**Background**
Our meeting-room customers want a motorised conference camera that turns, tilts and zooms towards whoever is speaking. It stands on the table or a shelf below the wall display, or on a tripod, and sends its picture to a computer. People aim it by infrared remote control or from the computer, and recall stored views.

**Goals**
- Picture: 1080p at 30 frames a second over USB 2.0, with at least 8x zoom.
- Aim: at least 115° to each side, 25° up and 85° down, in motor steps of 0.3° or finer.
- Keep its aim with the power off, and find stored views again after power-up.
- No louder than 35 dB(A) at 1 m while moving.
- A status light visible from the front.
- Factory cost of 95 US dollars at most, at 100,000 a year.

**Constraints**
- Plan within 150 x 150 mm while turning; height within 200 mm at any aim; mass up to 700 g.
- Stands on a 10° slope without tipping, however it is aimed.
- People will turn the camera by hand, and this must do no damage. At the ends of travel it takes 2.5 N m. When screwed down it takes 100 N downward on top of the camera head, over its middle, and 50 N sideways at the head's mid-height.
- 12 V adapter, 1 A at most, with a 5.5 x 2.1 mm barrel plug whose body is up to 10 mm across; USB-C to the computer.
- 1/4-20 UNC tripod socket for screws up to 5.5 mm long (ISO 1222); standard 3 x 7 mm security lock slot.
- Dry, heated offices. Black and silver, to match our range.
- We assemble electronics and have our own toolroom and moulding shop. Regular suppliers cover sheet metal, castings, extrusions, machined and turned parts, gears, springs, rubber, glass, optics, circuit boards, cable sets, motors, painting, plating and printing.

The designer's answer:

## What the meeting room asks

At 8x zoom or more, a small shake or a coarse step spoils the picture. Play and stiffness therefore matter more than strength. The hand sets the strength: 100 N down, 50 N sideways, 2.5 N m at the stops.

The main choices, weighed at the brief's limits:

| Question | Options | Outcome |
|---|---|---|
| Holding the head | Yoke, or one L-shaped arm | A yoke fits within 150 mm and halves the bending, but adds a second pivot and its casing. One arm costs less. |
| Reduction | Worm on the motor; spur gears; belt, then worm | An 18° stepper on a 48-tooth worm wheel gives 0.375° a step, which is too coarse. Spur gears can run back with the power off. A 2:1 belt before the worm gives 18/96 = 0.19°. |
| Wires | Slip ring, or hollow shafts | Travel is limited, so the wires can twist. |
| Drive housing | Casting with bored seats, or moulding | Boring 200,000 housings a year works against the cost target. Moulded. |
| Head tube | Painted moulding, or aluminium tube | 1° of draft over 89 mm takes 1.6 mm off the radius. The tube stays straight. |

## One arm, with the head over the pan axis

The head is 65 mm across and its centre lies on the pan axis, so a press on top loads the pan bearings only along their axis. The tilt axis is 114 mm above the table. The neck's top is at 57 mm. At the upper stop, 37° up, the rear cap's rounded edge passes about 0.9 mm above that level, so the rated travel ends at 33° up; downward it is 97°.

Each axis runs in two 10 x 19 x 5 mm ball bearings with their centres 7.5 mm apart:

- Tilt, 100 N down: 100 x 33/7.5 + 100 = 540 N on the nearer bearing.
- Pan, 50 N sideways: 50 x 75.5/7.5 + 50 = 553 N.

Their static rating is about 830 N, but it differs between makers, so the order must state it. A wider spacing would need a deeper neck and arm.

The arm's load runs through a die-cast aluminium core with a 4 mm web in its upright. Aluminium is about thirty times as stiff as the PC-ABS of the shells, which only cover it.

## Fine steps, no play, no sag

Both axes use the same drive, which halves the number of tools. A 14-tooth pulley drives a 28-tooth one by belt. This avoids gear teeth at the fast stage, where they would be heard most. A single-start steel worm then turns a 48-tooth acetal wheel of module 0.5.

The worm's lead angle is atan(0.5/6.5) = 4.4°. The wheel cannot drive it back while friction stays above tan 4.4° x cos 20° = 0.07.

A leaf spring presses the worm against its ball bearing and, by its slant, into the wheel. The bush at the other end floats in a slot, so the worm can follow the wheel. The ball bearing sits in a snout inside the large pulley, 1.3 mm from the belt's middle, so the belt's pull hardly swings the worm.

For 30 N mm at the axis, with a worm efficiency near 0.32, the worm needs 30/(48 x 0.32) = 2 N mm. The motor's 1.9 N mm gives 3.8 N mm there before losses. Each 5 V, 20 ohm stepper takes 2 x 5²/20 = 2.5 W. Two of them and the 2 W zoom block make 7 W.

A flag on each shaft shades an optical sensor over half the travel. At power-up the axis knows which way to turn, and the flag's edge is zero for counting steps.

## When a hand turns the head

The worm will not yield, so the wheel is not fixed to its shaft. A wave spring presses it with 50 N against a friction plate. It slips at about 0.2 x 50 x (8.2 + 6.5) = 150 N mm, counting both faces. The same push preloads the ball bearings. Stops stand 4° beyond the rated travel and protect the wires.

## Wires through two joints

The shafts have 7 mm bores. The leads come with plugs of up to 6 x 2.8 mm, 6.6 mm across the diagonal, which pass through. A clip holds the bundle below the pan shaft, and a fence in the cover keeps the slack off the drive.

## A base that stays put

The mass limit rules out a heavy base, so a 2 mm steel plate of 66 x 70 mm lies at the bottom. It also holds the tripod insert, and its bent tab backs the lock slot: the lock bites on 3.6 mm of plastic and steel. The feet stand on a 66 mm square.

## Pieces and processes

| Piece | Material | Process, and what it asks |
|---|---|---|
| Bowl, cover | PC-ABS | Moulded, bowl painted silver; 2 mm walls, slides for side openings |
| Arm shells, turntable, tilt collar, bezel, rear cap | PC-ABS | Moulded; draft, shells parted on the centre seam |
| Infrared window, light guide | PC | Moulded; flanges for bonding |
| Head frame, drive housing, friction plate | PBT-GF30 | Moulded; ribs instead of lumps |
| Arm core | Aluminium A380 | Die cast, drilled, tapped |
| Head sleeve | Aluminium 6063-T6 | Extruded tube, bored, grooved, milled, anodised |
| Shafts | Aluminium 6061-T6 | Turned, milled, drilled; both bearing seats in one chucking |
| Worms | Steel 11SMnPb30 | Turned; seat and thread in one chucking |
| Worm wheels | Acetal | Moulded blank, teeth hobbed |
| Pulleys | Acetal | Moulded |
| Base plate | Steel DC01 | Stamped, zinc plated |
| Worm springs | Stainless 301 | Stamped |
| Main board | FR4 | Etched, placed, reflowed |

We buy the 10x zoom block with its front glass, steppers, belts, sensors, bearings, bushes, wave springs, shims, circlips, tripod insert, grommet, cable clip, feet, screws and cable sets.

## Assembly

1. Build both drives on the bench. Draw each motor along its slots with 2 N to set the belt.
2. Screw the zoom block into the head frame and slide on the sleeve. Add collar and tilt shaft, then snap on bezel and cap.
3. Screw the tilt drive to the core, slide in the head's shaft and fit its clutch. Thread the leads, close the shells, and add turntable and pan shaft.
4. Fit light guide and pan drive in the cover, then the arm, its clutch and the cable clip.
5. Fit window, plate and board in the bowl. Plug in the leads, which have slack for it, close the base from below and stick on the feet.

## Check against the brief

| Target | Verdict |
|---|---|
| 1080p30, USB 2.0, 8x zoom | Met: 10x block |
| 115° each side; 25° up, 85° down | Met: 130°; 33° and 97° |
| Steps of 0.3° | Met: 0.19° |
| Aim kept without power; stored views | To be tested: friction of the greased worm, repeatability of the zero |
| 35 dB(A) | To be tested |
| Status light and remote | Light guide and window provided; brightness and range to be tested |
| 95 dollars | Not costed: pieces, bought parts and assembly must be priced before release; served by the shared drive, moulded seats and single arm |
| Plan 150 x 150 mm | Met: base 131 x 130 mm; the arm sweeps a 132 mm circle |
| Height 200 mm | Met: 174 mm at worst |
| 700 g | Estimated at 0.6 kg; to be weighed |
| 10° slope | Estimated to tip at about 23°; to be tested |
| Hand loads | Bearings within their rating; a 50 N pull away from the arm uses up the tilt spring's 50 N of preload, so a stronger spring, and the slip torque it gives, must be worked out; 2.5 N m puts 2500/17.7 = 141 N on the pan stop, and the strength of both axes' stop lugs is still to be calculated; whole load path and clutch to be tested |
| 12 V, 1 A | Met on the power budget: 7 W, 0.6 A, which leaves 5 W for the board and its losses |
| Plugs, tripod, lock | Barrel plug not assured: the 10.2 mm opening leaves 0.1 mm around a 10 mm body, but the board can shift 0.25 mm in its screw holes, so the opening must grow to 10.5 mm plus the tolerances of moulding and jack. Met: 13 x 7.2 mm USB-C opening, 7 mm of thread, 3 x 7 mm slot |
| Black and silver | Met: silver bowl and sleeve, other outer mouldings black except the milky light guide |

Weak spots that remain:

- The short bearing spacing reaches the static rating at a side push of about 75 N.
- Moulded bearing seats scatter more than bored ones. The springs hold the rings against their shoulders, but the seats and crush ribs must be tuned when the moulds are first run.
- Hobbing the wheels is an extra operation, which a mould with a turning cavity could save.
- The motors have no thermal cut-out. This is open: the board must cut their current at rest, and their heat at 2.5 W each, running and stalled, must be measured.

design.py (build123d, millimetres) builds the pieces and their assembly, and ends with product, the parts list, where each made piece names the folder of its shop programs. Its other words: bodies: what moves as one, the first standing still; joins: how the copies of a body hold; joints: a tree, each at 0 in the pose drawn; flexible: thin and springy; stops: copies that meet at the end of a range; couples: gears, screws, belts and cables; springs: their two ends; cables: drawn only; order: each copy with the way it comes from, and how far; show: about six seconds of the product at work; yearly: how many are made in a year; spec: the ratings, loads, sizes and flows of such a product. Part 1 of 2:

FILE: design.py
"""Pan-tilt-zoom conference camera: base, L-shaped arm and head, with one belt and worm drive used on both axes."""
import math
from functools import cache

from build123d import *


WALL, DRAFT, RIB_DRAFT = 2, 1, 0.6  # of the mouldings
PILOT, BOSS = 1.75, 5  # for 2.2 tapping screws
CRUSH = 0.03  # by which a crush rib is tight
UP = (Align.CENTER, Align.CENTER, Align.MIN)

# Base; rows are (half width, height, squareness)
WIDTH, DEPTH = 131, 130
FLOOR, RIM, LEDGE = 1, 20.5, 21.5
BOWL = ((50, FLOOR, 3), (59, 10.5, 3), (WIDTH / 2, RIM, 3))
LIP = ((WIDTH / 2, RIM, 3), (65.4, 21.6, 3), (65.1, 22.5, 3))
DOME = ((64, LEDGE, 3), (62, 27.8, 3), (55, 33.4, 2.9), (40, 39, 2.6), (18, 43.3, 2))
SEAT = ((64.2, LEDGE, 3), (64.25, 24, 3))  # of the cover, inside the lip
WINDOW_W, WINDOW_H, WINDOW_Z, WINDOW_ANGLE = 26.8, 8, 14, 62
WINDOW_FACE = ((-64.4, 20), (-61.8, 13.3), (-56, 8))  # its two facets: (y, z)
LIGHT_W, LIGHT_H, LIGHT_Z = 10.5, 2.4, 26
POSTS, POST_TOP, POST_BORE = [(x, y) for x in (-38, 38) for y in (-24, 24)], LEDGE, 6
FEET = [(x, y) for x in (-33, 33) for y in (-33, 33)]
BAY_W, BAY_Y, BAY_TOP, JACK_X, USB_X = 56, 46, 20, 19.5, -19.5  # socket bay at the back
LOCK_W, LOCK_Y, LOCK_Z = 21, 64.8, 13  # a pier in the bay brings the lock's seat out flush with the rim
LOCK_SLOT = (7, 3)  # standard security lock slot
TRIPOD_D, INSERT_D, INSERT_L = 6.35, 9, 7  # 1/4-20 UNC tripod thread (ISO 1222)
WELL_R, WELL_Z, WELL_FLOOR = 19.4, 37.5, 2.8  # the neck's well in the cover
FENCE_Z, PINCH_X, PINCH_Y, PINCH_Z = 12.5, 20, -27, 35.5  # cable guides in the cover
SHEET, BEND_R = 2, 2  # base plate
PLATE_W, PLATE_FRONT, PLATE_BACK, PLATE_Z, PLATE_CORNER, EMBOSS_D = 66, -43, 27, FLOOR + WALL, 3, 9.8
TAB_W, TAB_Y, TAB_TOP = 15, LOCK_Y - 1.7, 19.5  # the lock bites on 3.6 of wall and steel
PLATE_HOLE, EMBOSS_HOLE = INSERT_D - 0.05, BOSS + 0.6
BOARD_W, BOARD_FRONT, BOARD_BACK, BOARD_Z, BOARD_T = 64, -51, 43.5, 7, 1.6
BOARD_SCREWS = [(x, y) for x in (-24, 24) for y in (-34, 18)]
BOARD_TOP, BOARD_HOLE, LED_Y, KNEE_Z = BOARD_Z + BOARD_T, 15, -43, 18
PLUGS = {"video": (USB_X - 0.5, 26.3, 180),  # (x, y, turn), all on the side away from the pan drive
         **{name: (-28.3, y, 90) for name, y in (("head", 7), ("tilt motor", -1.8), ("pan motor", -10), ("tilt sensor", -17.7), ("pan sensor", -24.8))}}

# Arm
ARM_R, ARM_WALL, ARM_IN, ARM_OUT = 20, 2, 34.5, 63
NECK_Z, NECK_TOP, TILT_Z = 45, 57, 114
CROOK_R, HEEL_R = 18, 20  # the crook clears the bezel when the head looks down
PANEL_R, PANEL_Y, PANEL_H = 18.6, 28, 0.5
HEEL_SCREW, TOP_SCREW, EAR_T = (51.5, 56), (58.6, 129.6), 3  # (y, z); the heel screw clamps the core's ear between the shells
TONGUE, HUB_R, FERRULE_R, FERRULE_H = 1.3, 15, 16.7, 1.5
CORE_R, CORE_Y, CORE_Z, CORE_T, CORE_RIB, CORE_DEEP, FOOT_H = 17.7, 37, 47.5, 4, 3.6, 10, 7
CORE_DRAFT, FOOT_DRAFT, CORE_WINDOW, CORE_WINDOW_AT = 3, 1.3, (9, 7), (-8, 57)
CABLE_HOLE, LINER_R, LINER_H, PAD_D = 8, 5, 3, 5.4
PAN, PANNED, TILT_UP, TILT_DOWN, OVERRUN, LUG, STOP = 260, 90, 33, 97, 4, 30, 16  # degrees
PAN_SWING, TILT_SWING, TILT_HOME = PAN + 2 * OVERRUN, TILT_UP + TILT_DOWN + 2 * OVERRUN, (TILT_DOWN - TILT_UP) / 2

# Head, about the tilt axis, the lens toward +x
HEAD_R, BORE_R, SLEEVE_BACK, SLEEVE_FRONT, EDGE = 32.5, 31, -49, 40, 0.3
BEZEL_L, CAP_L = 5.3, 2
GLASS_D, GLASS_R, GLASS_TIP, BARREL_D = 33, 37.5, 49, 36
HOOK_L, HOOK_TIP, HOOK_W, HOOK_TURN, BARB, GROOVE_W = 12.5, 16.2, 9, 45, 0.55, 2  # the grooves end where the head frame's ribs begin
COLLAR_R, COLLAR_HOLE, COLLAR_FLOOR = 15.5, 31.3, 1.5
BLOCK_BACK, BLOCK_FRONT, BLOCK_W, BLOCK_H, BLOCK_THREAD = -30, 26, 30, 34, 5.5
BLOCK_SCREWS, RIBS = [(x, z) for x in (-22, 17) for z in (-11, 11)], (-34.5, 25.5)
FRAME_T = 3

# Drive, about its shaft: z = 0 is its mounting face, the wheel below and the flange above
MODULE, TEETH, PRESSURE_ANGLE = 0.5, 48, 20
WORM_PITCH_D, WORM_THREAD, WORM_NECK, WORM_COLLAR, WORM_END = 6.5, 10, 4.2, 5, 17.2
JOURNAL, WORM_SEAT, PULLEY_SEAT, KNURL_L = 3.97, 2.98, 2.5, 4
WORM_Y, WORM_Z, LEAD = -(MODULE * TEETH + WORM_PITCH_D) / 2, -9.8, math.pi * MODULE
THRUST_D, THRUST_BORE, THRUST_W, THRUST_AT = 7, 3, 3, 12  # ball bearing 683 with wide radial play (MC5), about which the worm swings into the wheel
SNOUT_D, SNOUT_END, SNOUT_TIGHT = 9.2, THRUST_AT + THRUST_W + 0.8, 0.03  # holds it inside the large pulley, so that the belt's pull doesn't swing the worm
BUSH_D, BUSH_BORE, BUSH_L, BUSH_AT, BUSH_FLOAT = 8, 4, 4, -12.6, 0.6  # the bush at its free end floats in a slot
LEAF_T, LEAF_W, LEAF_R, LEAF_HOLE, LEAF_REACH = 0.25, 6, 1, 2.4, 11
LEAF_STEPS, LEAF_RAMP, LEAF_SLANT = (-3.2, 2.8, 5, 13.5), 20, 6  # its ends and bends from the screw, and their angles
BELT_PITCH, BELT_TEETH, BELT_W, BELT_CORD, BELT_AT, TAKE_UP = 1.5, 50, 3, 0.25, 13.3, 1
LARGE_TEETH, SMALL_TEETH, MOTOR_AT = 28, 14, 21.5
MOTOR_D, MOTOR_L, MOTOR_EARS, MOTOR_SHAFT, EAR_THREAD = 15, 12, 20, 2, 2.5
CHEEK_X, CHEEK_T, CHEEK_H = 9.5, 2.5, 13.6
HOUSING_R, HOUSING_L, TUBE_R, TUBE_H = 17.5, 51, 11.5, 10.5
BEARING_D, BEARING_W = 19, 5  # ball bearing 6800
BEARINGS = (-WALL, TUBE_H - BEARING_W)
SEAT_TIGHT, SHAFT_SEAT = 0.06, 9.99  # 10 g6: the shaft slides in by hand, and the spring preloads both bearings
SHAFT_D, SHAFT_BORE, FLAT, FLAT_Z, SHOULDER_D, SHAFT_END, BORE_EDGE = 10, 7, 4.3, -1.5, 12.5, -15, 0.4  # the bore passes the harnesses' plugs
FLANGE_D, FLANGE_Z, FLANGE_TOP, BOLT_R, BOLT_HOLE = 25, 13, 15, 9.5, 2.7
BOLT_ANGLES = (90, 220, 320)  # uneven, so that shaft, stop lug and arm or head go together one way only
WHEEL_TOP, WHEEL_W, WHEEL_BORE, WHEEL_HUB, WEB, SHIM_T, WAVE_H = -7.3, 4, 10.1, 1.3, 1.6, 0.3, 2.2
WAVE_Z = WHEEL_TOP - WEB - SHIM_T - WAVE_H
CLIP_Z, CLIP_GROOVE, CLIP_SLOT = WAVE_Z - SHIM_T - 1, 9.6, 1.1  # circlip DIN 471 10 x 1
FRICTION_R, FLAG_R, FLAG_Z, FLAG_T, FLAG_ANGLE, SENSOR_SCREW, SENSOR_BOSS = 9.5, 11.3, -4.3, 1, 150, (5, 14.3), 3.6
SENSOR_Y, SENSOR_W, SENSOR_L, SENSOR_RIB = 13.25, 4.5, 6.5, 1.5
CLAMP_SCREW, CLAMP_BORE, CLAMP_T, CLAMP_W = (-5.5, 14.3, -13), 3.3, 0.7, 6
MOUNTS, MOUNT_T = [(-11.3, 9.5), (11.3, 9.5), (0, -23.8)], 3

PAN_Z, MOUNT_Y = CORE_Z - WALL - FLANGE_TOP, CORE_Y + CORE_T
FRAME_Y, COLLAR_RIM = MOUNT_Y - FLANGE_TOP - COLLAR_FLOOR, MOUNT_Y - ARM_IN + PANEL_H + 0.6
HEAD = Pos(0, 0, TILT_Z)
PAN_DRIVE, TILT_DRIVE = Location((0, 0, PAN_Z), (0, 0, 90)), Location((0, MOUNT_Y, TILT_Z), (90, 0, 0))
PAN_SHAFT, TILT_SHAFT = PAN_DRIVE * Rot(0, 0, PANNED), TILT_DRIVE * Rot(0, 0, TILT_HOME)
WORM = Plane((0, WORM_Y, WORM_Z), x_dir=(0, -1, 0), z_dir=(1, 0, 0)).location
MOTOR = WORM * Pos(MOTOR_AT, 0, CHEEK_X)
LEAF = WORM * Location((LEAF_REACH, 0, -CHEEK_X - CHEEK_T), (0, 180, 0))
BOLTS = [Rot(0, 0, angle) * Pos(BOLT_R, 0, 0) for angle in BOLT_ANGLES]
EARS = [MOTOR * Pos(side * MOTOR_EARS / 2, 0, 0) for side in (-1, 1)]
FLIP = Rot(180, 0, 0)


def plan(half, z, n):
    """The base's outline at one height: a superellipse."""
    turns = [math.radians(a) for a in range(0, 360, 10)]
    radii = [half / (abs(math.cos(t)) ** n + abs(math.sin(t)) ** n) ** (1 / n) for t in turns]
    points = [(r * math.cos(t), r * math.sin(t) * DEPTH / WIDTH, z) for r, t in zip(radii, turns)]
    return Wire(Edge.make_spline(points, periodic=True, parameters=list(range(len(points) + 1))))


@cache
def pillow(rows, inset=0):
    """The solid through rows, its side moved in by inset."""
    slopes = [math.atan2(b[0] - a[0], b[1] - a[1]) for a, b in zip(rows[:1] + rows, rows[1:] + rows[-1:])]
    return Solid.make_loft([plan(half - inset * math.cos(s), z + inset * math.sin(s), n) for (half, z, n), s in zip(rows, slopes)])


def sector(inner, outer, middle, angle):
    """A flat piece of a ring, angle wide about the direction middle."""
    with BuildSketch() as flat:
        with BuildLine():
            arcs = [CenterArc((0, 0), r, middle - angle / 2, angle) for r in (inner, outer)]
            Line(arcs[0] @ 0, arcs[1] @ 0)
            Line(arcs[0] @ 1, arcs[1] @ 1)
        make_face()
    return flat.sketch


def turned(*profile):
    """A profile of (radius, z) corners revolved about z."""
    with BuildPart() as body:
        with BuildSketch(Plane.XZ):
            Polygon(*profile, align=None)
        revolve()
    return body.part


def ring(outer, inner, height):
    return turned((inner / 2, 0), (outer / 2, 0), (outer / 2, height), (inner / 2, height))


# ---- Base

def bowl_form(inset):
    """The bowl's outside, or with inset a skin parallel to it."""
    with BuildPart() as form:
        add(pillow(BOWL, inset))
        if inset:
            split(bisect_by=Plane.XY.offset(FLOOR + inset))
        with BuildSketch(Plane.XY.offset(BAY_TOP + inset * 0.75)):
            with Locations((0, BAY_Y - inset)):
                RectangleRounded(BAY_W + 2 * inset, 40, 1 + inset, align=(Align.CENTER, Align.MIN))
        extrude(amount=-25, taper=-RIB_DRAFT, mode=Mode.SUBTRACT)
        with BuildSketch(Plane.XY.offset(RIM + inset)):
            with Locations((0, LOCK_Y - inset * 0.75)):
                RectangleRounded(LOCK_W - 2 * inset, 25, 1, align=(Align.CENTER, Align.MAX))
        extrude(amount=FLOOR - RIM, taper=RIB_DRAFT)
        with BuildSketch(Plane.XY.offset(POST_TOP - WALL + inset)):
            with Locations(POSTS):
                Circle(POST_BORE / 2 + inset * 0.75)
        extrude(amount=-POST_TOP, taper=-RIB_DRAFT, mode=Mode.SUBTRACT)
    return form.part


def window_prism(more, taper=0):
    with BuildPart() as prism:
        with BuildSketch(Plane.XZ.offset(60)) as outline:
            with Locations((0, WINDOW_Z)):
                Trapezoid(WINDOW_W, WINDOW_H, WINDOW_ANGLE, rotation=180)
            fillet(outline.vertices().group_by(Axis.Y)[0], 4)
            fillet(outline.vertices().group_by(Axis.Y)[-1], 0.6)
            if more:
                offset(amount=more)
        extrude(outline.sketch, amount=12, taper=taper)
        extrude(outline.sketch, amount=-9, taper=-taper)
    return prism.part


def bay_ports():
    """Openings for the bodies of the 5.5 x 2.1 barrel plug and the USB-C plug, and for the lock"""
    with BuildPart() as ports:
        with BuildSketch(Plane.XZ.offset(-BAY_Y + WALL + 1)):
            with Locations((JACK_X, BOARD_TOP + 6.5)):
                Circle(5.1)
            with Locations((USB_X, BOARD_TOP + 1.6)):
                RectangleRounded(13, 7.2, 2)
        extrude(amount=-DEPTH / 4, taper=-RIB_DRAFT)
        with BuildSketch(Plane.XZ.offset(1 - TAB_Y)):
            with Locations((0, LOCK_Z)):
                RectangleRounded(*LOCK_SLOT, 1)
        extrude(amount=-10, taper=-RIB_DRAFT)
    return ports.part


def make_bowl():
    with BuildPart() as bowl:
        add([bowl_form(0), pillow(LIP)])
        add(bowl_form(WALL), mode=Mode.SUBTRACT)
        with BuildSketch(Plane.XY.offset(BOARD_Z - 0.3)):  # short of the board, so that it always bears on the base plate
            with Locations(BOARD_SCREWS):
                Circle(BOSS / 2)
        extrude(amount=FLOOR + 1 - BOARD_Z, taper=-DRAFT)
        with Locations([(x, y, BOARD_Z) for x, y in BOARD_SCREWS]):
            Hole(PILOT / 2, 5.4)
        with Locations([(x, y, POST_TOP) for x, y in POSTS]):
            Hole(1.65, WALL + 1)
        Hole(INSERT_D / 2 + 0.3)
        add([window_prism(0), bay_ports()], mode=Mode.SUBTRACT)
        add(pillow(SEAT), mode=Mode.SUBTRACT)
    return bowl.part


def window_pane(inset):
    """The part that fills the bowl's opening, or with inset a skin parallel to it."""
    with BuildPart() as pane:
        with BuildSketch(Plane.YZ):
            Polygon(*[(y + 1.4 * inset, z) for y, z in WINDOW_FACE], (-50, WINDOW_FACE[-1][1]), (-50, WINDOW_FACE[0][1]), align=None)
        extrude(amount=WINDOW_W, both=True)
        add(window_prism(-0.15 - inset, DRAFT), mode=Mode.INTERSECT)
    return pane.part


def make_window():
    with BuildPart() as window:
        add(window_pane(0))
        add(window_prism(1.5) & pillow(BOWL, WALL))  # flange
        add(pillow(BOWL, WALL + 1.2), mode=Mode.SUBTRACT)
        add(window_pane(1.5), mode=Mode.SUBTRACT)  # hollow back
    return window.part


def light_prism(more):
    with BuildPart() as prism:
        with BuildSketch(Plane.XZ.offset(56)):
            with Locations((0, LIGHT_Z)):
                RectangleRounded(LIGHT_W + 2 * more, LIGHT_H + 2 * more, 0.7 + more)
        extrude(amount=12)
    return prism.part


def make_light_guide():
    with BuildPart() as stem:  # leads the light up from the LED and over the infrared receiver
        with BuildSketch(Plane.YZ) as side:
            outer, inner = (LED_Y + 1.4, KNEE_Z + 1), (LED_Y - 1.4, KNEE_Z - 1)
            Polygon((inner[0], BOARD_TOP + 1.6), (outer[0], BOARD_TOP + 1.6), outer, (-59.6, LIGHT_Z), (-61.2, LIGHT_Z - 2.4), inner, align=None)
            for corner, radius in ((outer, 5.8), (inner, 3)):
                fillet(side.vertices().sort_by_distance(corner)[0], radius)
        extrude(amount=LIGHT_W, both=True)
        with BuildSketch():
            with Locations((0, LED_Y - 10)):
                Trapezoid(5.2, 24, 90 - DRAFT)
        extrude(amount=2 * LIGHT_Z, mode=Mode.INTERSECT)
    with BuildPart() as guide:
        add(light_prism(-0.1) & pillow(DOME))
        add(light_prism(1.5) & pillow(DOME, WALL))  # flange
        add(pillow(DOME, WALL + 1.2), mode=Mode.SUBTRACT)
        add(stem.part)
    return guide.part


def cable_guides():
    """A fence that keeps the harnesses' slack away from the pan drive, and two ribs that pinch the pan motor's lead"""
    with BuildPart() as guides:
        add(turned((WELL_R + 0.7, FENCE_Z), (WELL_R + 1.7, FENCE_Z), (WELL_R + 1.9, WELL_Z - 1), (WELL_R + 0.4, WELL_Z - 1)))
        with BuildSketch(Plane.XY.offset(FENCE_Z)):
            for middle in (145, 215):
                add(sector(WELL_R - 2, WELL_R + 4, middle, 50))
        extrude(amount=WELL_Z, taper=-RIB_DRAFT, mode=Mode.INTERSECT)
        with BuildSketch(Plane.XY.offset(PINCH_Z - 2.5)):
            with Locations((-PINCH_X, PINCH_Y), (PINCH_X, PINCH_Y)):
                Rectangle(1.1, 7)
        extrude(amount=10, taper=-RIB_DRAFT)
        with Locations((0, PINCH_Y, PINCH_Z - 1.5)):
            Box(3 * PINCH_X, 2.4, 5, mode=Mode.SUBTRACT)
    return guides.part


def make_cover():
    with BuildPart() as inside:
        with BuildSketch(Plane.XY.offset(POST_TOP)):
            with Locations(POSTS):
                Circle(3)
        extrude(amount=25, taper=-RIB_DRAFT)
        with BuildSketch(Plane.XY.offset(WELL_Z - WELL_FLOOR)):
            Circle(WELL_R + WALL)
        extrude(amount=11, taper=-DRAFT)
        with BuildSketch(Plane(PAN_DRIVE)):
            with Locations(MOUNTS):
                Circle(BOSS / 2 + 0.3)
        extrude(amount=14, taper=-DRAFT)
        with BuildSketch(Plane(PAN_DRIVE)):  # ribs from the bosses to the well's wall
            for x, y in MOUNTS:
                add(sector(TUBE_R + 1, max(WELL_R + 1.5, math.hypot(x, y)), math.degrees(math.atan2(y, x)), 9))
        extrude(amount=14, taper=-RIB_DRAFT)
        with Locations(PAN_DRIVE):  # a socket for the pan drive's tube, which ties the bosses together
            Cone(TUBE_R + 1.7, TUBE_R + 1.8, WELL_Z - PAN_Z, align=UP)
        add(cable_guides())
        add(pillow(DOME, WALL / 2) + Cylinder(WELL_R + 3, LEDGE + 5, align=UP, mode=Mode.PRIVATE), mode=Mode.INTERSECT)
    with BuildPart() as cover:
        add(pillow(DOME))
        add(pillow(DOME, WALL), mode=Mode.SUBTRACT)
        add(inside.part)
        with BuildSketch(Plane.XY.offset(WELL_Z)):
            Circle(WELL_R)
        extrude(amount=10, taper=-DRAFT, mode=Mode.SUBTRACT)
        with BuildSketch(Plane.XY.offset(WELL_Z)):  # pan stops
            for side in (-1, 1):
                add(sector(16, WELL_R + 1, side * (PAN_SWING + LUG + STOP) / 2, STOP))
        extrude(amount=3)
        with BuildSketch(Plane(PAN_DRIVE)):
            Circle(TUBE_R + 0.12)
        extrude(amount=TUBE_H, taper=RIB_DRAFT, mode=Mode.SUBTRACT)
        with BuildSketch(Plane.XY.offset(POST_TOP)):  # pilot holes for 2.9 tapping screws
            with Locations(POSTS):
                Circle(1.2)
        extrude(amount=13.5, taper=RIB_DRAFT, mode=Mode.SUBTRACT)
        for at, depth in zip(MOUNTS, (5.8, 5.8, 10.3)):
            with BuildSketch(Plane(PAN_DRIVE)):
                with Locations(at):
                    Circle(PILOT / 2 + 0.03)
            extrude(amount=depth, taper=RIB_DRAFT, mode=Mode.SUBTRACT)
        add(light_prism(0), mode=Mode.SUBTRACT)
    return cover.part


def make_base_plate():  # ballast, and steel behind the lock slot
    rise = BOARD_Z - PLATE_Z - SHEET
    with BuildPart() as plate:
        with BuildSketch(Plane.XY.offset(PLATE_Z)):
            with Locations((0, PLATE_BACK)):
                RectangleRounded(PLATE_W, PLATE_BACK - PLATE_FRONT, PLATE_CORNER, align=(Align.CENTER, Align.MAX))
        extrude(amount=SHEET)
        with BuildSketch(Plane.YZ) as tab:
            outer, inner = (TAB_Y, PLATE_Z), (TAB_Y - SHEET, PLATE_Z + SHEET)
            Polygon((0, outer[1]), outer, (outer[0], TAB_TOP), (inner[0], TAB_TOP), inner, (0, inner[1]), align=None)
            for corner, radius in ((outer, BEND_R + SHEET), (inner, BEND_R)):
                fillet(tab.vertices().sort_by_distance(corner)[0], radius)
        extrude(amount=TAB_W / 2, both=True)
        fillet(plate.edges().filter_by(Axis.Y).group_by(Axis.Z)[-1], BEND_R)
        fillet(plate.edges().filter_by(Axis.Z).filter_by_position(Axis.Y, PLATE_BACK - 1, PLATE_BACK + 1).sort_by_distance((0, PLATE_BACK))[:2], BEND_R)
        with BuildSketch(Plane.XZ.offset(-TAB_Y)):
            with Locations((0, LOCK_Z)):
                RectangleRounded(*LOCK_SLOT, 1)
        extrude(amount=SHEET, mode=Mode.SUBTRACT)
        for level, mode in ((PLATE_Z + SHEET, Mode.ADD), (PLATE_Z, Mode.SUBTRACT)):  # embosses that the board clamps down
            with Locations([(x, y, level) for x, y in BOARD_SCREWS]):
                Cone(EMBOSS_D / 2 + rise, EMBOSS_D / 2, rise, align=UP, mode=mode)
        with Locations(BOARD_SCREWS):
            Hole(EMBOSS_HOLE / 2)
        Hole(PLATE_HOLE / 2)
    return plate.part


def board_outline():
    with BuildSketch() as flat:
        with Locations((0, BOARD_BACK)):
            Rectangle(BOARD_W, BOARD_BACK - BOARD_FRONT, align=(Align.CENTER, Align.MAX))
        fillet(flat.vertices().group_by(Axis.Y)[0], 10)
        fillet(flat.vertices().filter_by(lambda v: v.Y > 0), 2)
        Circle(BOARD_HOLE / 2, mode=Mode.SUBTRACT)  # clears the tripod insert
        with Locations(BOARD_SCREWS):
            Circle(BOLT_HOLE / 2, mode=Mode.SUBTRACT)
    return flat.sketch


def make_main_board():
    with BuildPart() as board:
        extrude(board_outline(), amount=BOARD_T)
    return board.part


# ---- Arm

def arm_side(inset):
    """The arm's L-shaped side view, drafted toward +x."""
    back, top, inner, neck, low = ARM_OUT - inset, TILT_Z + 30, ARM_IN + inset, NECK_TOP - inset, NECK_Z + inset
    with BuildPart() as side:
        with BuildSketch(Plane.YZ) as view:
            Polygon((-30, low), (back, low), (back, top), (inner, top), (inner, neck), (-30, neck), align=None)
            fillet(view.vertices().sort_by_distance((inner, neck))[0], CROOK_R + inset)
            fillet(view.vertices().sort_by_distance((back, low))[0], HEEL_R - inset)
        extrude(amount=ARM_R + 1, taper=DRAFT)
    return side.part

@cache
def arm_form(inset):
    """The +x half of the arm's outside, or with inset a skin parallel to it."""
    radius = ARM_R - inset
    with BuildPart() as form:
        add(arm_side(inset))
        with BuildSketch():  # round neck
            SlotCenterPoint((0, 50), (0, 0), 2 * radius)
        extrude(amount=2 * TILT_Z, mode=Mode.INTERSECT)
        with BuildSketch(Plane.XZ):  # round top
            SlotCenterPoint((0, TILT_Z / 2), (0, TILT_Z), 2 * radius)
        extrude(amount=TILT_Z, both=True, mode=Mode.INTERSECT)
        if not inset:
            for z, round_off in ((NECK_TOP, 0.8), (NECK_Z, 2.5)):
                fillet(form.edges().sort_by_distance((ARM_R, 5, z))[0], round_off)
            add(Cylinder(radius, 2 * NECK_Z + 10, mode=Mode.PRIVATE) & arm_side(0))  # the neck meets the turntable with a sharp edge
    return form.part


def arm_openings():
    """Seats on the turntable and on the tilt drive's tube, with room for the tilt's stops"""
    with BuildPart() as openings:
        with Locations((0, 0, NECK_Z - FERRULE_H - 1)):
            Cylinder(HUB_R + 0.05, FERRULE_H + ARM_WALL + 2, align=UP)
        with BuildSketch(Plane(TILT_DRIVE).offset(CORE_T - 1)):
            Circle(COLLAR_R + 0.5)
            split(bisect_by=Plane.XZ.offset(-3))
            Circle(TUBE_R)
        extrude(amount=6)
    return openings.part


def seam_lap(play):
    """The inner half of the wall, carried over the seam: the front shell's tongue, or with play the rear shell's rebate"""
    with BuildPart() as lap:
        for inset, mode in ((ARM_WALL / 2 - play / 5, Mode.ADD), (ARM_WALL + play, Mode.SUBTRACT)):
            extrude(arm_form(inset).faces().sort_by(Axis.X)[0], amount=TONGUE + play, mode=mode)
        with Locations(Plane.YZ * Pos(TOP_SCREW)):
            Cylinder(5 - play, ARM_R, mode=Mode.SUBTRACT)
        if not play:
            add(arm_openings(), mode=Mode.SUBTRACT)
    return lap.part


def core_ear():
    """The rib on the back of the core that the shells are clamped to"""
    reach = HEEL_SCREW[0] - MOUNT_Y
    with BuildPart() as ear:
        with BuildSketch(Plane.XZ.offset(-MOUNT_Y)):
            with Locations((0, HEEL_SCREW[1])):
                Rectangle(EAR_T + 2 * reach * math.tan(math.radians(CORE_DRAFT / 2)), 11)
        extrude(amount=-reach - 4.2, taper=CORE_DRAFT / 2)
        fillet(ear.faces().sort_by(Axis.Y)[-1].edges().filter_by(Axis.X), 3.5)
    return ear.part


def arm_shell(boss_d):
    with BuildPart() as panel:
        with BuildSketch(Plane.XZ.offset(-PANEL_Y)):
            SlotCenterPoint((0, (TILT_Z + NECK_TOP) / 2), (0, TILT_Z), 2 * PANEL_R)
        extrude(amount=PANEL_Y - ARM_IN - 1)
        add(arm_side(-PANEL_H), mode=Mode.INTERSECT)
        chamfer(panel.edges().sort_by_distance((PANEL_R, ARM_IN - PANEL_H, TILT_Z - 10))[0], PANEL_H + 0.1)
        add(arm_side(1), mode=Mode.SUBTRACT)
        split(bisect_by=Plane.XY.offset(NECK_TOP))
    with BuildPart() as ferrule:  # the turntable grips it and so holds the neck shut
        Cylinder(FERRULE_R, NECK_Z + 1, align=UP)
        add(arm_side(-FERRULE_H), mode=Mode.INTERSECT)
    with BuildPart() as bosses:
        with BuildSketch(Plane.YZ):
            with Locations(HEEL_SCREW, TOP_SCREW):
                Circle(boss_d / 2)
        extrude(amount=ARM_R, taper=-RIB_DRAFT)
        add(arm_form(ARM_WALL * 0.6), mode=Mode.INTERSECT)
        add(core_ear(), mode=Mode.SUBTRACT)
    with BuildPart() as shell:
        add([arm_form(0), panel.part, ferrule.part])
        add([arm_form(ARM_WALL), arm_openings()], mode=Mode.SUBTRACT)
        add(bosses.part)
    return shell.part


def make_front_shell():
    with BuildPart() as shell:
        add([arm_shell(BOSS), seam_lap(0)])
        for at, depth in ((HEEL_SCREW, 17.5), (TOP_SCREW, 8.2)):
            with BuildSketch(Plane.YZ):
                with Locations(at):
                    Circle(PILOT / 2 + 0.03)
            extrude(amount=depth, taper=RIB_DRAFT, mode=Mode.SUBTRACT)
    return shell.part


ARM_SCREWS = [(-WALL - EAR_T / 2, *HEEL_SCREW), (-WALL, *TOP_SCREW)]


def make_rear_shell():
    with BuildPart() as shell:
        add(arm_shell(7.4))
        mirror(about=Plane.YZ, mode=Mode.REPLACE)
        add(seam_lap(0.2), mode=Mode.SUBTRACT)
        for at in ARM_SCREWS:  # screw wells
            with BuildSketch(Plane(at, z_dir=(-1, 0, 0))):
                Circle(2.3)
            extrude(amount=ARM_R, taper=-RIB_DRAFT, mode=Mode.SUBTRACT)
            with Locations(Plane(at, z_dir=(-1, 0, 0))):
                Hole(1.25, 4)
    return shell.part


def core_casting():
    """A channel that is open upward in the neck and backward in the upright"""
    front, back, inside = Plane.XZ.offset(-CORE_Y), Plane.XZ.offset(-MOUNT_Y), 2 * (CORE_R - CORE_RIB)
    with BuildPart() as foot:
        with BuildSketch(front) as channel:
            with Locations((0, CORE_Z)):
                Rectangle(2 * CORE_R, 2 * FOOT_H)
            with Locations((0, CORE_Z + CORE_RIB + FOOT_H)):
                RectangleRounded(inside, 2 * FOOT_H, 1, mode=Mode.SUBTRACT)
        extrude(amount=CORE_Y + CORE_R, taper=FOOT_DRAFT)
        with BuildSketch(Plane.XY.offset(CORE_Z)):
            SlotCenterPoint((0, CORE_Y), (0, 0), 2 * CORE_R)
        extrude(amount=FOOT_H, mode=Mode.INTERSECT)
        with BuildSketch(Plane.YZ):  # the ribs run out toward the nose
            Polygon((-CORE_R, CORE_Z), (CORE_Y, CORE_Z), (CORE_Y, CORE_Z + FOOT_H), (10, CORE_Z + FOOT_H), (-4, CORE_Z + 3), (-CORE_R, CORE_Z + 2), align=None)
        extrude(amount=CORE_R, both=True, mode=Mode.INTERSECT)
        with BuildSketch(Plane(PAN_SHAFT).offset(FLANGE_TOP)):  # pads that pass through the turntable and bear on the shaft's flange
            with Locations(BOLTS):
                Circle(PAD_D / 2 - 0.1)
        extrude(amount=WALL, taper=-CORE_DRAFT)
        add(core_cable_hole(), mode=Mode.SUBTRACT)
    with BuildPart() as core:
        with BuildSketch(front):
            SlotCenterPoint((0, CORE_Z), (0, TILT_Z), 2 * CORE_R)
            split(bisect_by=Plane.XZ.offset(-CORE_Z), keep=Keep.BOTTOM)
        extrude(amount=-CORE_DEEP, taper=CORE_DRAFT / 2)
        with BuildSketch(back):
            with Locations((0, CORE_Z + CORE_RIB)):
                RectangleRounded(inside, TILT_Z, 1, align=(Align.CENTER, Align.MIN))
        extrude(amount=-CORE_DEEP, taper=-CORE_DRAFT, mode=Mode.SUBTRACT)
        with BuildSketch(Plane.YZ):  # the ribs clear the heel, and run out under the tilt drive's belt
            rear, top = CORE_Y + CORE_DEEP, TILT_Z + ARM_R
            Polygon((CORE_Y, CORE_Z), (MOUNT_Y + 1, CORE_Z), (rear, CORE_Z + 2), (rear, CORE_Z + 18), (MOUNT_Y, TILT_Z - 11), (MOUNT_Y, top), (CORE_Y, top), align=None)
        extrude(amount=ARM_R, both=True, mode=Mode.INTERSECT)
        with BuildSketch(front):
            with Locations((0, TILT_Z)):
                Circle(TUBE_R + 0.05)
            with Locations(CORE_WINDOW_AT):
                SlotOverall(*CORE_WINDOW)  # for the harnesses
        extrude(amount=-CORE_T, taper=-CORE_DRAFT, mode=Mode.SUBTRACT)
        with BuildSketch(Plane(TILT_DRIVE).offset(CORE_T)):  # tilt stops
            for side in (-1, 1):
                add(sector(TUBE_R + 0.5, COLLAR_R, -90 + side * (TILT_SWING + LUG + STOP) / 2, STOP))
        extrude(amount=3, taper=CORE_DRAFT / 2)
        add([foot.part, core_ear()])
    return core.part


def core_cable_hole():
    return turned((0, CORE_Z), (LINER_R + 0.4, CORE_Z), (LINER_R + 0.15, CORE_Z + CORE_T), (0, CORE_Z + CORE_T))


CORE_HOLES = [  # (place, diameter, depth): threads M2.5 for the pan flange and M2 for the tilt drive, and the heel screw's hole
    *[(PAN_SHAFT * at * Pos(0, 0, FLANGE_TOP) * FLIP, 2.5, 6) for at in BOLTS],
    *[(TILT_DRIVE * Pos(at) * FLIP, 2, CORE_T) for at in MOUNTS],
    (Location((EAR_T, *HEEL_SCREW), (0, 90, 0)), 2.4, 2 * EAR_T)]


def make_arm_core():
    with BuildPart() as core:
        add(core_casting())
        for place, d, depth in CORE_HOLES:
            with Locations(place):
                Hole(d / 2, depth)
    return core.part


def flange_holes():
    with BuildSketch() as holes:
        Circle(CABLE_HOLE / 2)
        with Locations(BOLTS):
            Circle(PAD_D / 2 + 0.1)  # keyed on the pads of the core or the head frame, which take the screws' load
    return holes.sketch


def make_turntable():  # about the pan shaft
    top, seam, seat, skirt, inner = CORE_Z - PAN_Z, NECK_Z - PAN_Z, FLANGE_D / 2 + 0.3, WELL_R - 0.5, WELL_R - 3
    groove = seam - FERRULE_H - 0.1
    with BuildPart() as table:
        add(turned((0, FLANGE_TOP), (seat, FLANGE_TOP), (seat + 0.1, seam - 3), (inner - 0.1, seam - 3), (inner, seam - 4), (skirt, seam - 4),
                   (skirt, seam - 1.4), (ARM_R - 0.2, seam - 1.2), (ARM_R, seam), (FERRULE_R + 0.3, seam), (FERRULE_R, seam - 0.5), (FERRULE_R, groove),
                   (HUB_R, groove), (HUB_R - 0.1, top), (0, top)))
        fillet(table.edges().filter_by(GeomType.CIRCLE).sort_by(SortBy.RADIUS)[-2], 1)
        with BuildSketch(Plane.XY.offset(seam - 4)):
            add(sector(inner, skirt, -90, LUG))
        extrude(amount=-2.8)
        with Locations((0, 0, top)):  # lines the core's hole, in which the harnesses twist
            Cone(LINER_R, LINER_R - 0.1, LINER_H, align=UP)
        extrude(flange_holes(), amount=2 * top, mode=Mode.SUBTRACT)
        fillet(table.edges().group_by(Axis.Z)[-1].sort_by(SortBy.LENGTH)[0], 0.6)
    return table.part


# ---- Head

def make_collar():  # about the tilt shaft; keys the sleeve and carries the tilt's stop lug
    top, rim, inner = FLANGE_TOP + COLLAR_FLOOR, COLLAR_RIM, FLANGE_D / 2 + 0.4
    with BuildPart() as collar:
        add(turned((0, FLANGE_TOP), (inner - 0.2, FLANGE_TOP), (inner, rim), (COLLAR_R, rim), (COLLAR_R - 0.1, top), (0, top)))
        with BuildSketch(Plane.XY.offset(rim)):
            add(sector(inner, COLLAR_R, -90, LUG))
        extrude(amount=-3)
        extrude(flange_holes(), amount=top, mode=Mode.SUBTRACT)
    return collar.part


def make_sleeve():
    with BuildPart() as sleeve:
        with Locations(Plane.YZ.offset(SLEEVE_BACK)):
            add(ring(2 * HEAD_R, 2 * BORE_R, SLEEVE_FRONT - SLEEVE_BACK))
        chamfer(sleeve.edges().filter_by(GeomType.CIRCLE), EDGE)
        with Locations(Plane.YZ.offset(SLEEVE_BACK + HOOK_L), Plane.YZ.offset(SLEEVE_FRONT - HOOK_L - GROOVE_W)):
            Cylinder(BORE_R + BARB, GROOVE_W, align=UP, mode=Mode.SUBTRACT)  # for the hooks
        with BuildSketch(Plane.XZ):
            Circle(COLLAR_HOLE / 2)
        extrude(amount=-2 * HEAD_R, mode=Mode.SUBTRACT)
    return sleeve.part


def end_piece(length, round_off):
    """A black cup for one end of the sleeve, its shoulder on z = 0. Four hooks draw it in by their sloped catches,
    and their tips key it to the head frame."""
    spigot, barb, catch, tip = BORE_R - 0.2, BORE_R + BARB - 0.1, CRUSH - HOOK_L, -HOOK_TIP
    with BuildPart() as skirt:
        add(turned((spigot, 0), (spigot, -HOOK_L / 2), (BORE_R, catch), (barb, catch - 0.25), (barb, catch - 0.7),
                   (spigot, -HOOK_L - GROOVE_W), (spigot - 0.05, tip), (spigot - 1.1, tip), (spigot - 1.4, 0)))
        with BuildSketch(Plane.XY.offset(-2.5)):
            for turn in (0, 90):
                Rectangle(3 * HEAD_R, HOOK_W, rotation=turn)
        hooks = extrude(amount=tip, taper=DRAFT, mode=Mode.PRIVATE)
        add(hooks + Cylinder(HEAD_R, 5, mode=Mode.PRIVATE), mode=Mode.INTERSECT)
        with BuildSketch():  # crush ribs
            with PolarLocations(BORE_R + CRUSH - 0.6, 4, 45):
                Circle(0.6)
        extrude(amount=-2.5)
    with BuildPart() as end:
        Cone(HEAD_R - 0.1, HEAD_R - 0.1 - length * math.tan(math.radians(2)), length, align=UP)
        fillet(end.edges().filter_by(GeomType.CIRCLE).sort_by(Axis.Z)[-1], round_off)
        if length > WALL:
            Cone(spigot - 1.4, spigot - 1.5, length - WALL, align=UP, mode=Mode.SUBTRACT)
        add(skirt.part)
    return end.part


def make_bezel():
    with BuildPart() as bezel:
        add(end_piece(BEZEL_L, 0.8))
        Hole(BARREL_D / 2 + 0.3)
        chamfer(bezel.edges().group_by(Axis.Z)[-1].sort_by(SortBy.LENGTH)[0], 0.8)
    return bezel.part


def make_rear_cap():
    return end_piece(CAP_L, 1.1)


def rib_slab(x, beyond=0):
    """The slice that the frame's rib at x is cut from, drafted on its inner face, and reaching outward by beyond."""
    out, reach = math.copysign(1, x), HEAD_R + 3
    with BuildPart() as slab:
        with BuildSketch():
            Polygon((x + out * beyond, -reach), (x + out * beyond, reach), (x - out * (FRAME_T - 0.15), reach),
                    (x - out * FRAME_T, FRAME_Y), (x - out * (FRAME_T - 0.65), -reach), align=None)
        extrude(amount=reach, both=True)
    return slab.part


def make_head_frame():
    floor, bolts = Plane.XZ.offset(-FRAME_Y), [(TILT_SHAFT * at).position for at in BOLTS]
    bolts = [(p.X, p.Z - TILT_Z) for p in bolts]
    with BuildPart() as frame:
        add([rib_slab(x) for x in RIBS])
        with BuildSketch(Plane.YZ):  # two closed ribs round the zoom block carry the bored sleeve on three crush ribs each
            Circle(BORE_R - 0.25)
            with PolarLocations(BORE_R + CRUSH - 1, 3):
                Circle(1)
            with PolarLocations(BORE_R, 4, HOOK_TURN):
                Rectangle(5, HOOK_W - 0.35, mode=Mode.SUBTRACT)  # for the hooks' tips
            RectangleRounded(BLOCK_W + 2, BLOCK_H + 2, 4, mode=Mode.SUBTRACT)
            RectangleRounded(2 * (FRAME_Y - FRAME_T), 6, 1.5, mode=Mode.SUBTRACT)  # for the harness
        extrude(amount=2 * HEAD_R, both=True, mode=Mode.INTERSECT)
        with BuildSketch(floor):
            with Locations((sum(RIBS) / 2, 0)):
                Rectangle(RIBS[1] - RIBS[0], BLOCK_H)
        extrude(amount=FRAME_T)
        for places, length in ((BLOCK_SCREWS, FRAME_Y - BLOCK_W / 2), (bolts, 6.5)):
            with BuildSketch(floor):
                with Locations(places):
                    Circle(BOSS / 2 + 0.2)
            extrude(amount=length, taper=DRAFT)
        with BuildSketch(floor):  # pads that pass through the collar and bear on the shaft's flange
            with Locations(bolts):
                Circle(PAD_D / 2)
        extrude(amount=-COLLAR_FLOOR, taper=DRAFT)
        with BuildSketch(floor.offset(-COLLAR_FLOOR)):
            Circle(CABLE_HOLE / 2)
            with Locations(bolts):
                Circle(PILOT / 2)
        extrude(amount=FRAME_Y, mode=Mode.SUBTRACT)
        with BuildSketch(floor):
            with Locations(BLOCK_SCREWS):
                Circle(1.15)
        extrude(amount=FRAME_Y, taper=-RIB_DRAFT, mode=Mode.SUBTRACT)
    return frame.part


GLASS_RIM = GLASS_TIP - GLASS_R + math.sqrt(GLASS_R**2 - GLASS_D**2 / 4)
BLOCK_PLUG = (BLOCK_BACK - 4, 8, 0)


def make_zoom_block():
    with BuildPart() as block:
        with BuildSketch(Plane.YZ.offset(BLOCK_BACK)):
            RectangleRounded(BLOCK_W, BLOCK_H, 3)
        extrude(amount=BLOCK_FRONT - BLOCK_BACK)
        with Locations(Plane.YZ):  # barrel with the seat of the front glass
            add(turned((0, BLOCK_FRONT), (BARREL_D / 2, BLOCK_FRONT), (BARREL_D / 2, GLASS_RIM), (GLASS_D / 2, GLASS_RIM), (GLASS_D / 2, GLASS_RIM - 1.5),
                       (GLASS_D / 2 - 2, GLASS_RIM - 1.5), (6, GLASS_RIM - 9), (6, GLASS_RIM - 14), (0, GLASS_RIM - 14)))
        with Locations(BLOCK_PLUG):
            Box(4, 4, 11, align=(Align.MIN, Align.CENTER, Align.CENTER))  # socket on its sensor board
        with BuildSketch(Plane.XZ.offset(-BLOCK_W / 2)):
            with Locations(BLOCK_SCREWS):
                Circle(1)  # M2
        extrude(amount=BLOCK_THREAD, mode=Mode.SUBTRACT)
    return block.part


def make_front_glass():
    with BuildPart() as glass:
        with BuildSketch():
            with BuildLine():
                Polyline((GLASS_TIP, 0), (GLASS_RIM - 1.5, 0), (GLASS_RIM - 1.5, GLASS_D / 2), (GLASS_RIM, GLASS_D / 2))
                RadiusArc((GLASS_RIM, GLASS_D / 2), (GLASS_TIP, 0), GLASS_R)
            make_face()
        revolve(axis=Axis.X)
    return glass.part


# ---- Drive

def motor_holes():
    with BuildPart() as holes:
        with BuildSketch(Plane(MOTOR).offset(-0.5)):  # slots, along which the motor is drawn with 2 N to set the belt
            SlotCenterToCenter(TAKE_UP, 6.3)
            with GridLocations(MOTOR_EARS, 0, 2, 1):
                SlotCenterToCenter(TAKE_UP, 2.3)
        extrude(amount=10)
    return holes.part


def worm_holes():
    """The slot of the worm's bush, through which the worm goes in, the seat of its bearing, and the pilot hole of the leaf's screw."""
    seat, shoulder, end = (THRUST_D - SNOUT_TIGHT) / 2, THRUST_AT + THRUST_W, SNOUT_END + 0.5
    with BuildPart() as holes:
        with BuildSketch(Plane(WORM).offset(0.5 - CHEEK_X)):
            with Locations((-0.1, 0)):
                SlotCenterToCenter(BUSH_FLOAT, BUSH_D + 0.1)
        extrude(amount=-10)
        with Locations(WORM):
            add(turned((0, -CHEEK_X), (seat + 0.5, -CHEEK_X), (seat + 0.3, THRUST_AT - 0.6), (seat, THRUST_AT), (seat, shoulder), (2.8, shoulder), (2.8, end), (0, end)))
        with Locations(LEAF):
            Cylinder(PILOT / 2, 14)
    return holes.part


def make_drive_housing():
    lean, seat = -(WORM_Z + WALL) * math.tan(math.radians(RIB_DRAFT)), (BEARING_D - SEAT_TIGHT) / 2
    outside, post, leaf_y = CHEEK_X + CHEEK_T, CLAMP_SCREW[:2], LEAF.position.Y
    with BuildPart() as housing:
        with BuildSketch() as plate:
            Circle(HOUSING_R)
            RectangleRounded(2 * (outside + 1), HOUSING_L, 1, align=(Align.CENTER, Align.MAX))
            with Locations(post):
                Circle(BOSS / 2)
        extrude(amount=-WALL)
        with BuildSketch():  # pads from the tube to the screws
            with Locations(*MOUNTS, (0, WORM_Y)):
                Circle(6)
            add(plate.sketch, mode=Mode.INTERSECT)
            Circle(BEARING_D / 2 + 0.4, mode=Mode.SUBTRACT)
        extrude(amount=-MOUNT_T)
        Cone(TUBE_R, TUBE_R - 0.12, TUBE_H, align=UP)
        with BuildSketch(Plane.XY.offset(-WALL)):  # a rib round the flag's path carries the tube's bending into the cheeks
            add(sector(FLAG_R + 0.5, FLAG_R + 2.5, -90, 230))
        extrude(amount=-3.3, taper=RIB_DRAFT)
        with BuildSketch(Plane.XY.offset(-WALL)):  # cheeks for worm and motor, thickened at the bearing and the leaf's screw
            for side, thick, start, end in ((1, CHEEK_T, -10, 1 - HOUSING_L), (1, 3.8, -10, -20.5), (-1, CHEEK_T, -9.3, leaf_y), (-1, 4.2, leaf_y + 2.4, leaf_y - 2.4)):
                with Locations((side * (outside - thick / 2), (start + end) / 2)):
                    Rectangle(thick + 2 * lean, start - end)
        extrude(amount=-CHEEK_H, taper=RIB_DRAFT)
        with BuildSketch(Plane(WORM).offset(outside - 0.5)):  # snout for the worm's bearing
            Circle(SNOUT_D / 2)
        extrude(amount=SNOUT_END - outside + 0.5, taper=RIB_DRAFT)
        with BuildSketch(Plane.XY.offset(CLAMP_SCREW[2])):  # post of the cable clamp
            with Locations(post):
                Circle(2.3)
        extrude(amount=-CLAMP_SCREW[2] - WALL, taper=-RIB_DRAFT)
        with Locations((*SENSOR_SCREW, -WALL)):
            Cylinder(2.3, SENSOR_BOSS, rotation=(180, 0, 0), align=UP)
        with BuildSketch(Plane.XY.offset(-WALL)):  # a rib on each side of the sensor keeps it from turning about its screw
            with Locations((0, SENSOR_Y)), GridLocations(SENSOR_W + 0.2 + SENSOR_RIB, 0, 2, 1):
                Rectangle(SENSOR_RIB, SENSOR_L)
        extrude(amount=-1.2, taper=RIB_DRAFT)
        with Locations(SENSOR_SCREW, post):
            Hole(PILOT / 2)
        with Locations(Pos(0, 0, -WALL), Pos(0, 0, TUBE_H) * FLIP):  # bearing seats with their lead-ins
            add(turned((0, 0), (seat + 0.3, 0), (seat, 0.6), (seat, BEARING_W), (0, BEARING_W)), mode=Mode.SUBTRACT)
        Hole(BEARING_D / 2 - 1.2)
        with Locations(MOUNTS):
            Hole(BOLT_HOLE / 2)
        add([motor_holes(), worm_holes()], mode=Mode.SUBTRACT)
    return housing.part


def make_shaft():
    with BuildPart() as shaft:
        bore, r, groove = SHAFT_BORE / 2, SHAFT_SEAT / 2, CLIP_GROOVE / 2
        add(turned((bore, SHAFT_END), (r - EDGE, SHAFT_END), (r, SHAFT_END + EDGE), (r, CLIP_Z), (groove, CLIP_Z), (groove, CLIP_Z + CLIP_SLOT), (r, CLIP_Z + CLIP_SLOT),
                   (r, TUBE_H), (SHOULDER_D / 2, TUBE_H), (SHOULDER_D / 2, FLANGE_Z), (FLANGE_D / 2, FLANGE_Z), (FLANGE_D / 2, FLANGE_TOP), (bore, FLANGE_TOP)))
        chamfer(shaft.edges().filter_by(GeomType.CIRCLE).group_by(SortBy.RADIUS)[0], BORE_EDGE)  # spares the harness
        with Locations((FLAT, 0, FLAT_Z)):  # flat for the friction plate
            Box(2, SHAFT_D, -SHAFT_END, align=(Align.MIN, Align.CENTER, Align.MAX), mode=Mode.SUBTRACT)
        with Locations(BOLTS):
            Hole(BOLT_HOLE / 2)
    return shaft.part

def make_friction_plate():
    rib = 0.5
    with BuildPart() as plate:
        back, hollow = FLAG_Z + FLAG_T / 2, WHEEL_TOP + WHEEL_HUB + 0.2
        add(turned((0, -WALL), (SHOULDER_D / 2, -WALL), (SHOULDER_D / 2, back), (FRICTION_R, back), (FRICTION_R - 0.1, WHEEL_TOP), (7, WHEEL_TOP), (7, hollow), (0, hollow)))
        with BuildSketch(Plane.XY.offset(FLAG_Z)):  # home flag: it shades the sensor on one half of the travel, and its edge is zero
            add(sector(FRICTION_R - 1, FLAG_R, 90 + FLAG_ANGLE / 2, FLAG_ANGLE))
        extrude(amount=FLAG_T / 2, both=True)
        with BuildSketch():  # D-shaped hole; four crush ribs leave it no play on the shaft
            Circle(SHAFT_D / 2 + 0.1)
            split(bisect_by=Plane.YZ.offset(FLAT + 0.1), keep=Keep.BOTTOM)
            with Locations([(FLAT + rib - CRUSH, y) for y in (-2, 2)] + PolarLocations(SHAFT_SEAT / 2 + rib - CRUSH, 2, 120, 240).local_locations):
                Circle(rib, mode=Mode.SUBTRACT)
        extrude(amount=WHEEL_TOP, mode=Mode.SUBTRACT)
    return plate.part


WHEEL_LEAD = math.pi * TEETH * WORM_PITCH_D  # of its helix


def wheel_blank(rim):
    low, high = WORM_Z - WHEEL_W / 2, WORM_Z + WHEEL_W / 2
    bore, hub, web = WHEEL_BORE / 2, WHEEL_TOP + WHEEL_HUB, WHEEL_TOP - WEB
    return turned((bore, web), (9.2, web), (9.3, low), (rim, low), (rim, high), (11, high), (11, WHEEL_TOP), (6.5, WHEEL_TOP), (6.5, hub), (bore, hub))


def make_worm_wheel():  # right-hand helical teeth at the worm's lead angle; the leaf spring closes the mesh, so they are not thinned
    pitch, angle, twist = MODULE * TEETH / 2, math.radians(PRESSURE_ANGLE), 360 * WHEEL_W / WHEEL_LEAD
    root, involute = pitch - 1.25 * MODULE, lambda a: math.tan(a) - a
    half = lambda r: LEAD / (4 * pitch) + involute(angle) - involute(math.acos(pitch * math.cos(angle) / r))
    left, right = [[(r * math.cos(half(r)), side * r * math.sin(half(r))) for r in (root, pitch, pitch + MODULE)] for side in (1, -1)]
    with BuildSketch() as tooth:
        with BuildLine():
            ThreePointArc(left)
            Line(left[-1], right[-1])
            ThreePointArc(right)
            Polyline(right[0], (root - 1, 0), left[0])
        make_face()
    with BuildSketch() as teeth:
        Circle(root)
        with PolarLocations(0, TEETH):
            add(tooth.sketch)
        Circle(root - 1.5, mode=Mode.SUBTRACT)
    with BuildPart() as wheel:
        loft([Location((0, 0, WORM_Z + side * WHEEL_W / 2), (0, 0, side * twist / 2)) * teeth.face() for side in (-1, 1)], ruled=True)
        add(wheel_blank(root - 0.2))
    return wheel.part


def leaf_rise(x):
    """How far the leaf's blade stands off its foot at x."""
    return (LEAF_STEPS[2] - LEAF_STEPS[1]) * math.tan(math.radians(LEAF_RAMP)) + (x - LEAF_STEPS[2]) * math.tan(math.radians(LEAF_SLANT))


def make_worm_spring():  # its blade is level when free; as fitted it presses the worm with 4 N along the axis, and by its slant into the wheel
    heel, first, second, tip = LEAF_STEPS
    with BuildPart() as leaf:
        with BuildSketch(Plane.XZ):
            with BuildLine():
                FilletPolyline((heel, 0), (first, 0), *[(x, leaf_rise(x)) for x in (second, tip)], radius=LEAF_R + LEAF_T)
                offset(amount=LEAF_T, side=Side.LEFT)
            make_face()
        extrude(amount=LEAF_W / 2, both=True)
        Hole(LEAF_HOLE / 2)
    return leaf.part


WORM_ROOT, WORM_TIP = WORM_PITCH_D / 2 - 1.25 * MODULE, WORM_PITCH_D / 2 + MODULE
GROOVE_TIP, WORM_POINT = 0.35, -CHEEK_X - CHEEK_T - leaf_rise(LEAF_REACH)
WORM_FRONT = [(PULLEY_SEAT / 2 - 0.2, WORM_END), (PULLEY_SEAT / 2, WORM_END - 0.3), (PULLEY_SEAT / 2, THRUST_AT + THRUST_W + 0.1), (WORM_SEAT / 2, THRUST_AT + THRUST_W - 0.2),
              (WORM_SEAT / 2, THRUST_AT), (WORM_NECK / 2, THRUST_AT), (WORM_NECK / 2, WORM_THREAD / 2)]  # knurled for the pulley; the knurl is drawn plain
WORM_REAR = [(WORM_COLLAR / 2, BUSH_AT + BUSH_L + 0.3), (JOURNAL / 2, BUSH_AT + BUSH_L + 0.3), (JOURNAL / 2, WORM_POINT + 0.6), (0.3, WORM_POINT)]


def make_worm():  # one right-hand start, greased; its lead angle of 4.4 degrees holds the axis without power
    mouth = GROOVE_TIP / 2 + (WORM_TIP + 0.1 - WORM_ROOT) * math.tan(math.radians(PRESSURE_ANGLE))
    with BuildPart() as groove:
        with BuildSketch(Plane.XZ):
            Polygon((WORM_ROOT, -GROOVE_TIP / 2), (WORM_TIP + 0.1, -mouth), (WORM_TIP + 0.1, mouth), (WORM_ROOT, GROOVE_TIP / 2), align=None)
        sweep(path=Edge.make_helix(LEAD, LEAD, WORM_ROOT), is_frenet=True)
    with BuildPart() as worm:
        add(turned((0, WORM_END), *WORM_FRONT, (WORM_COLLAR / 2, -WORM_THREAD / 2), *WORM_REAR, (0, WORM_POINT)))
        Cylinder(WORM_TIP, WORM_THREAD, rotation=(0, 0, 45))
        for k in range(-4, 4):
            add(groove.part.moved(Location((0, 0, k * LEAD), (0, 0, 180))), mode=Mode.SUBTRACT)
    return worm.part


def pitch_r(teeth):
    return teeth * BELT_PITCH / (2 * math.pi)


def pulley(teeth, shaft):
    """A toothed pulley, its flange below z = 0, pressed on the knurl of its shaft."""
    rim = pitch_r(teeth) - BELT_CORD
    with BuildPart() as wheel:
        with BuildSketch():
            Circle(rim)
            with PolarLocations(rim, teeth):
                Circle(0.5, mode=Mode.SUBTRACT)
        extrude(amount=BELT_W + 0.6)
        Cylinder(rim + 0.9, 0.8, rotation=(180, 0, 0), align=UP)
        Hole(shaft / 2 - 0.01)
    return wheel.part


def make_large_pulley():  # a cup over the housing's snout, whose end stops it if the bearing should slip in its seat
    with BuildPart() as wheel:
        add(pulley(LARGE_TEETH, PULLEY_SEAT))
        with Locations((0, 0, BELT_AT + BELT_W - SNOUT_END - 0.2)):
            Cylinder(SNOUT_D / 2 + 0.4, 2 * BELT_W, align=UP, mode=Mode.SUBTRACT)
        add(ring(WORM_NECK + 0.1, PULLEY_SEAT - 0.02, BELT_AT + BELT_W - THRUST_AT - THRUST_W))  # its hub stops the worm at the bearing when a hand overcomes the leaf
    return wheel.part


def make_small_pulley():
    return pulley(SMALL_TEETH, MOTOR_SHAFT)


# ---- Bought parts

def belt_loop(more):
    large, small = pitch_r(LARGE_TEETH) + more, pitch_r(SMALL_TEETH) + more
    lean = math.degrees(math.asin((large - small) / MOTOR_AT))
    with BuildLine() as loop:
        first, last = CenterArc((0, 0), large, 180, -90 - lean), CenterArc((0, 0), large, 270 + lean, -90 - lean)
        far = CenterArc((MOTOR_AT, 0), small, 90 - lean, 2 * lean - 180)
        Line(first @ 1, far @ 0)
        Line(far @ 1, last @ 0)
    return Wire(loop.edges())


def make_belt():
    cord = belt_loop(0)
    start = cord.param_at_point((-pitch_r(LARGE_TEETH), 0))
    with BuildPart() as belt:
        with BuildSketch():
            add(Face(belt_loop(0.35), [belt_loop(-BELT_CORD)]))
            land = belt_loop(-BELT_CORD)
            with Locations([land.closest_points(cord @ ((start + k / BELT_TEETH) % 1))[0] for k in range(BELT_TEETH)]):
                Circle(0.42)
        extrude(amount=BELT_W)
    return belt.part


def make_motor():
    with BuildPart() as motor:
        with BuildSketch():
            SlotOverall(MOTOR_EARS + 5, 7)
        extrude(amount=-1.2)
        with GridLocations(MOTOR_EARS, 0, 2, 1):
            Cylinder(1.7, EAR_THREAD, rotation=(180, 0, 0), align=UP)
            Hole(1)  # M2
        with Locations((0, 0, -MOTOR_L - 1.2)):
            Cylinder(MOTOR_D / 2, MOTOR_L, align=UP)
        with Locations((MOTOR_D / 2, 0, -MOTOR_L / 2 - 2)):
            Box(4, 7, 5)  # terminals
        Cylinder(3, 1.5, align=UP)
        Cylinder(MOTOR_SHAFT / 2 + 0.02, 12, mode=Mode.SUBTRACT)
    return motor.part


def make_motor_shaft(d=MOTOR_SHAFT, length=13):
    """Its last 4 mm have a straight knurl, which stands 0.1 proud and bites into the pulley; drawn at the shaft's size"""
    with BuildPart() as shaft:
        Cylinder(d / 2, length, align=UP)
        chamfer(shaft.edges().filter_by(GeomType.CIRCLE), 0.2)
        with BuildSketch(Plane.XY.offset(length)):
            with PolarLocations(d / 2, round(5 * d)):
                Rectangle(0.15, 0.15, rotation=45)
        extrude(amount=-KNURL_L, mode=Mode.SUBTRACT)
    return shaft.part


def make_sensor():
    with BuildPart() as sensor:
        with Locations((0, SENSOR_Y, FLAG_Z)):
            Box(SENSOR_W, SENSOR_L, 2 * (-WALL - FLAG_Z))
        with Locations((0, FLAG_R - 1, FLAG_Z)):
            Box(5, 3, 1.8, mode=Mode.SUBTRACT)  # the slot that the flag passes
        with BuildSketch(Plane.XY.offset(-WALL - SENSOR_BOSS)):
            with Locations(SENSOR_SCREW):
                SlotCenterPoint((-2, 0.2), (0, 0), 3.6)
                Circle(2.3)
                Circle(1.2, mode=Mode.SUBTRACT)
        extrude(amount=-1)
    return sensor.part
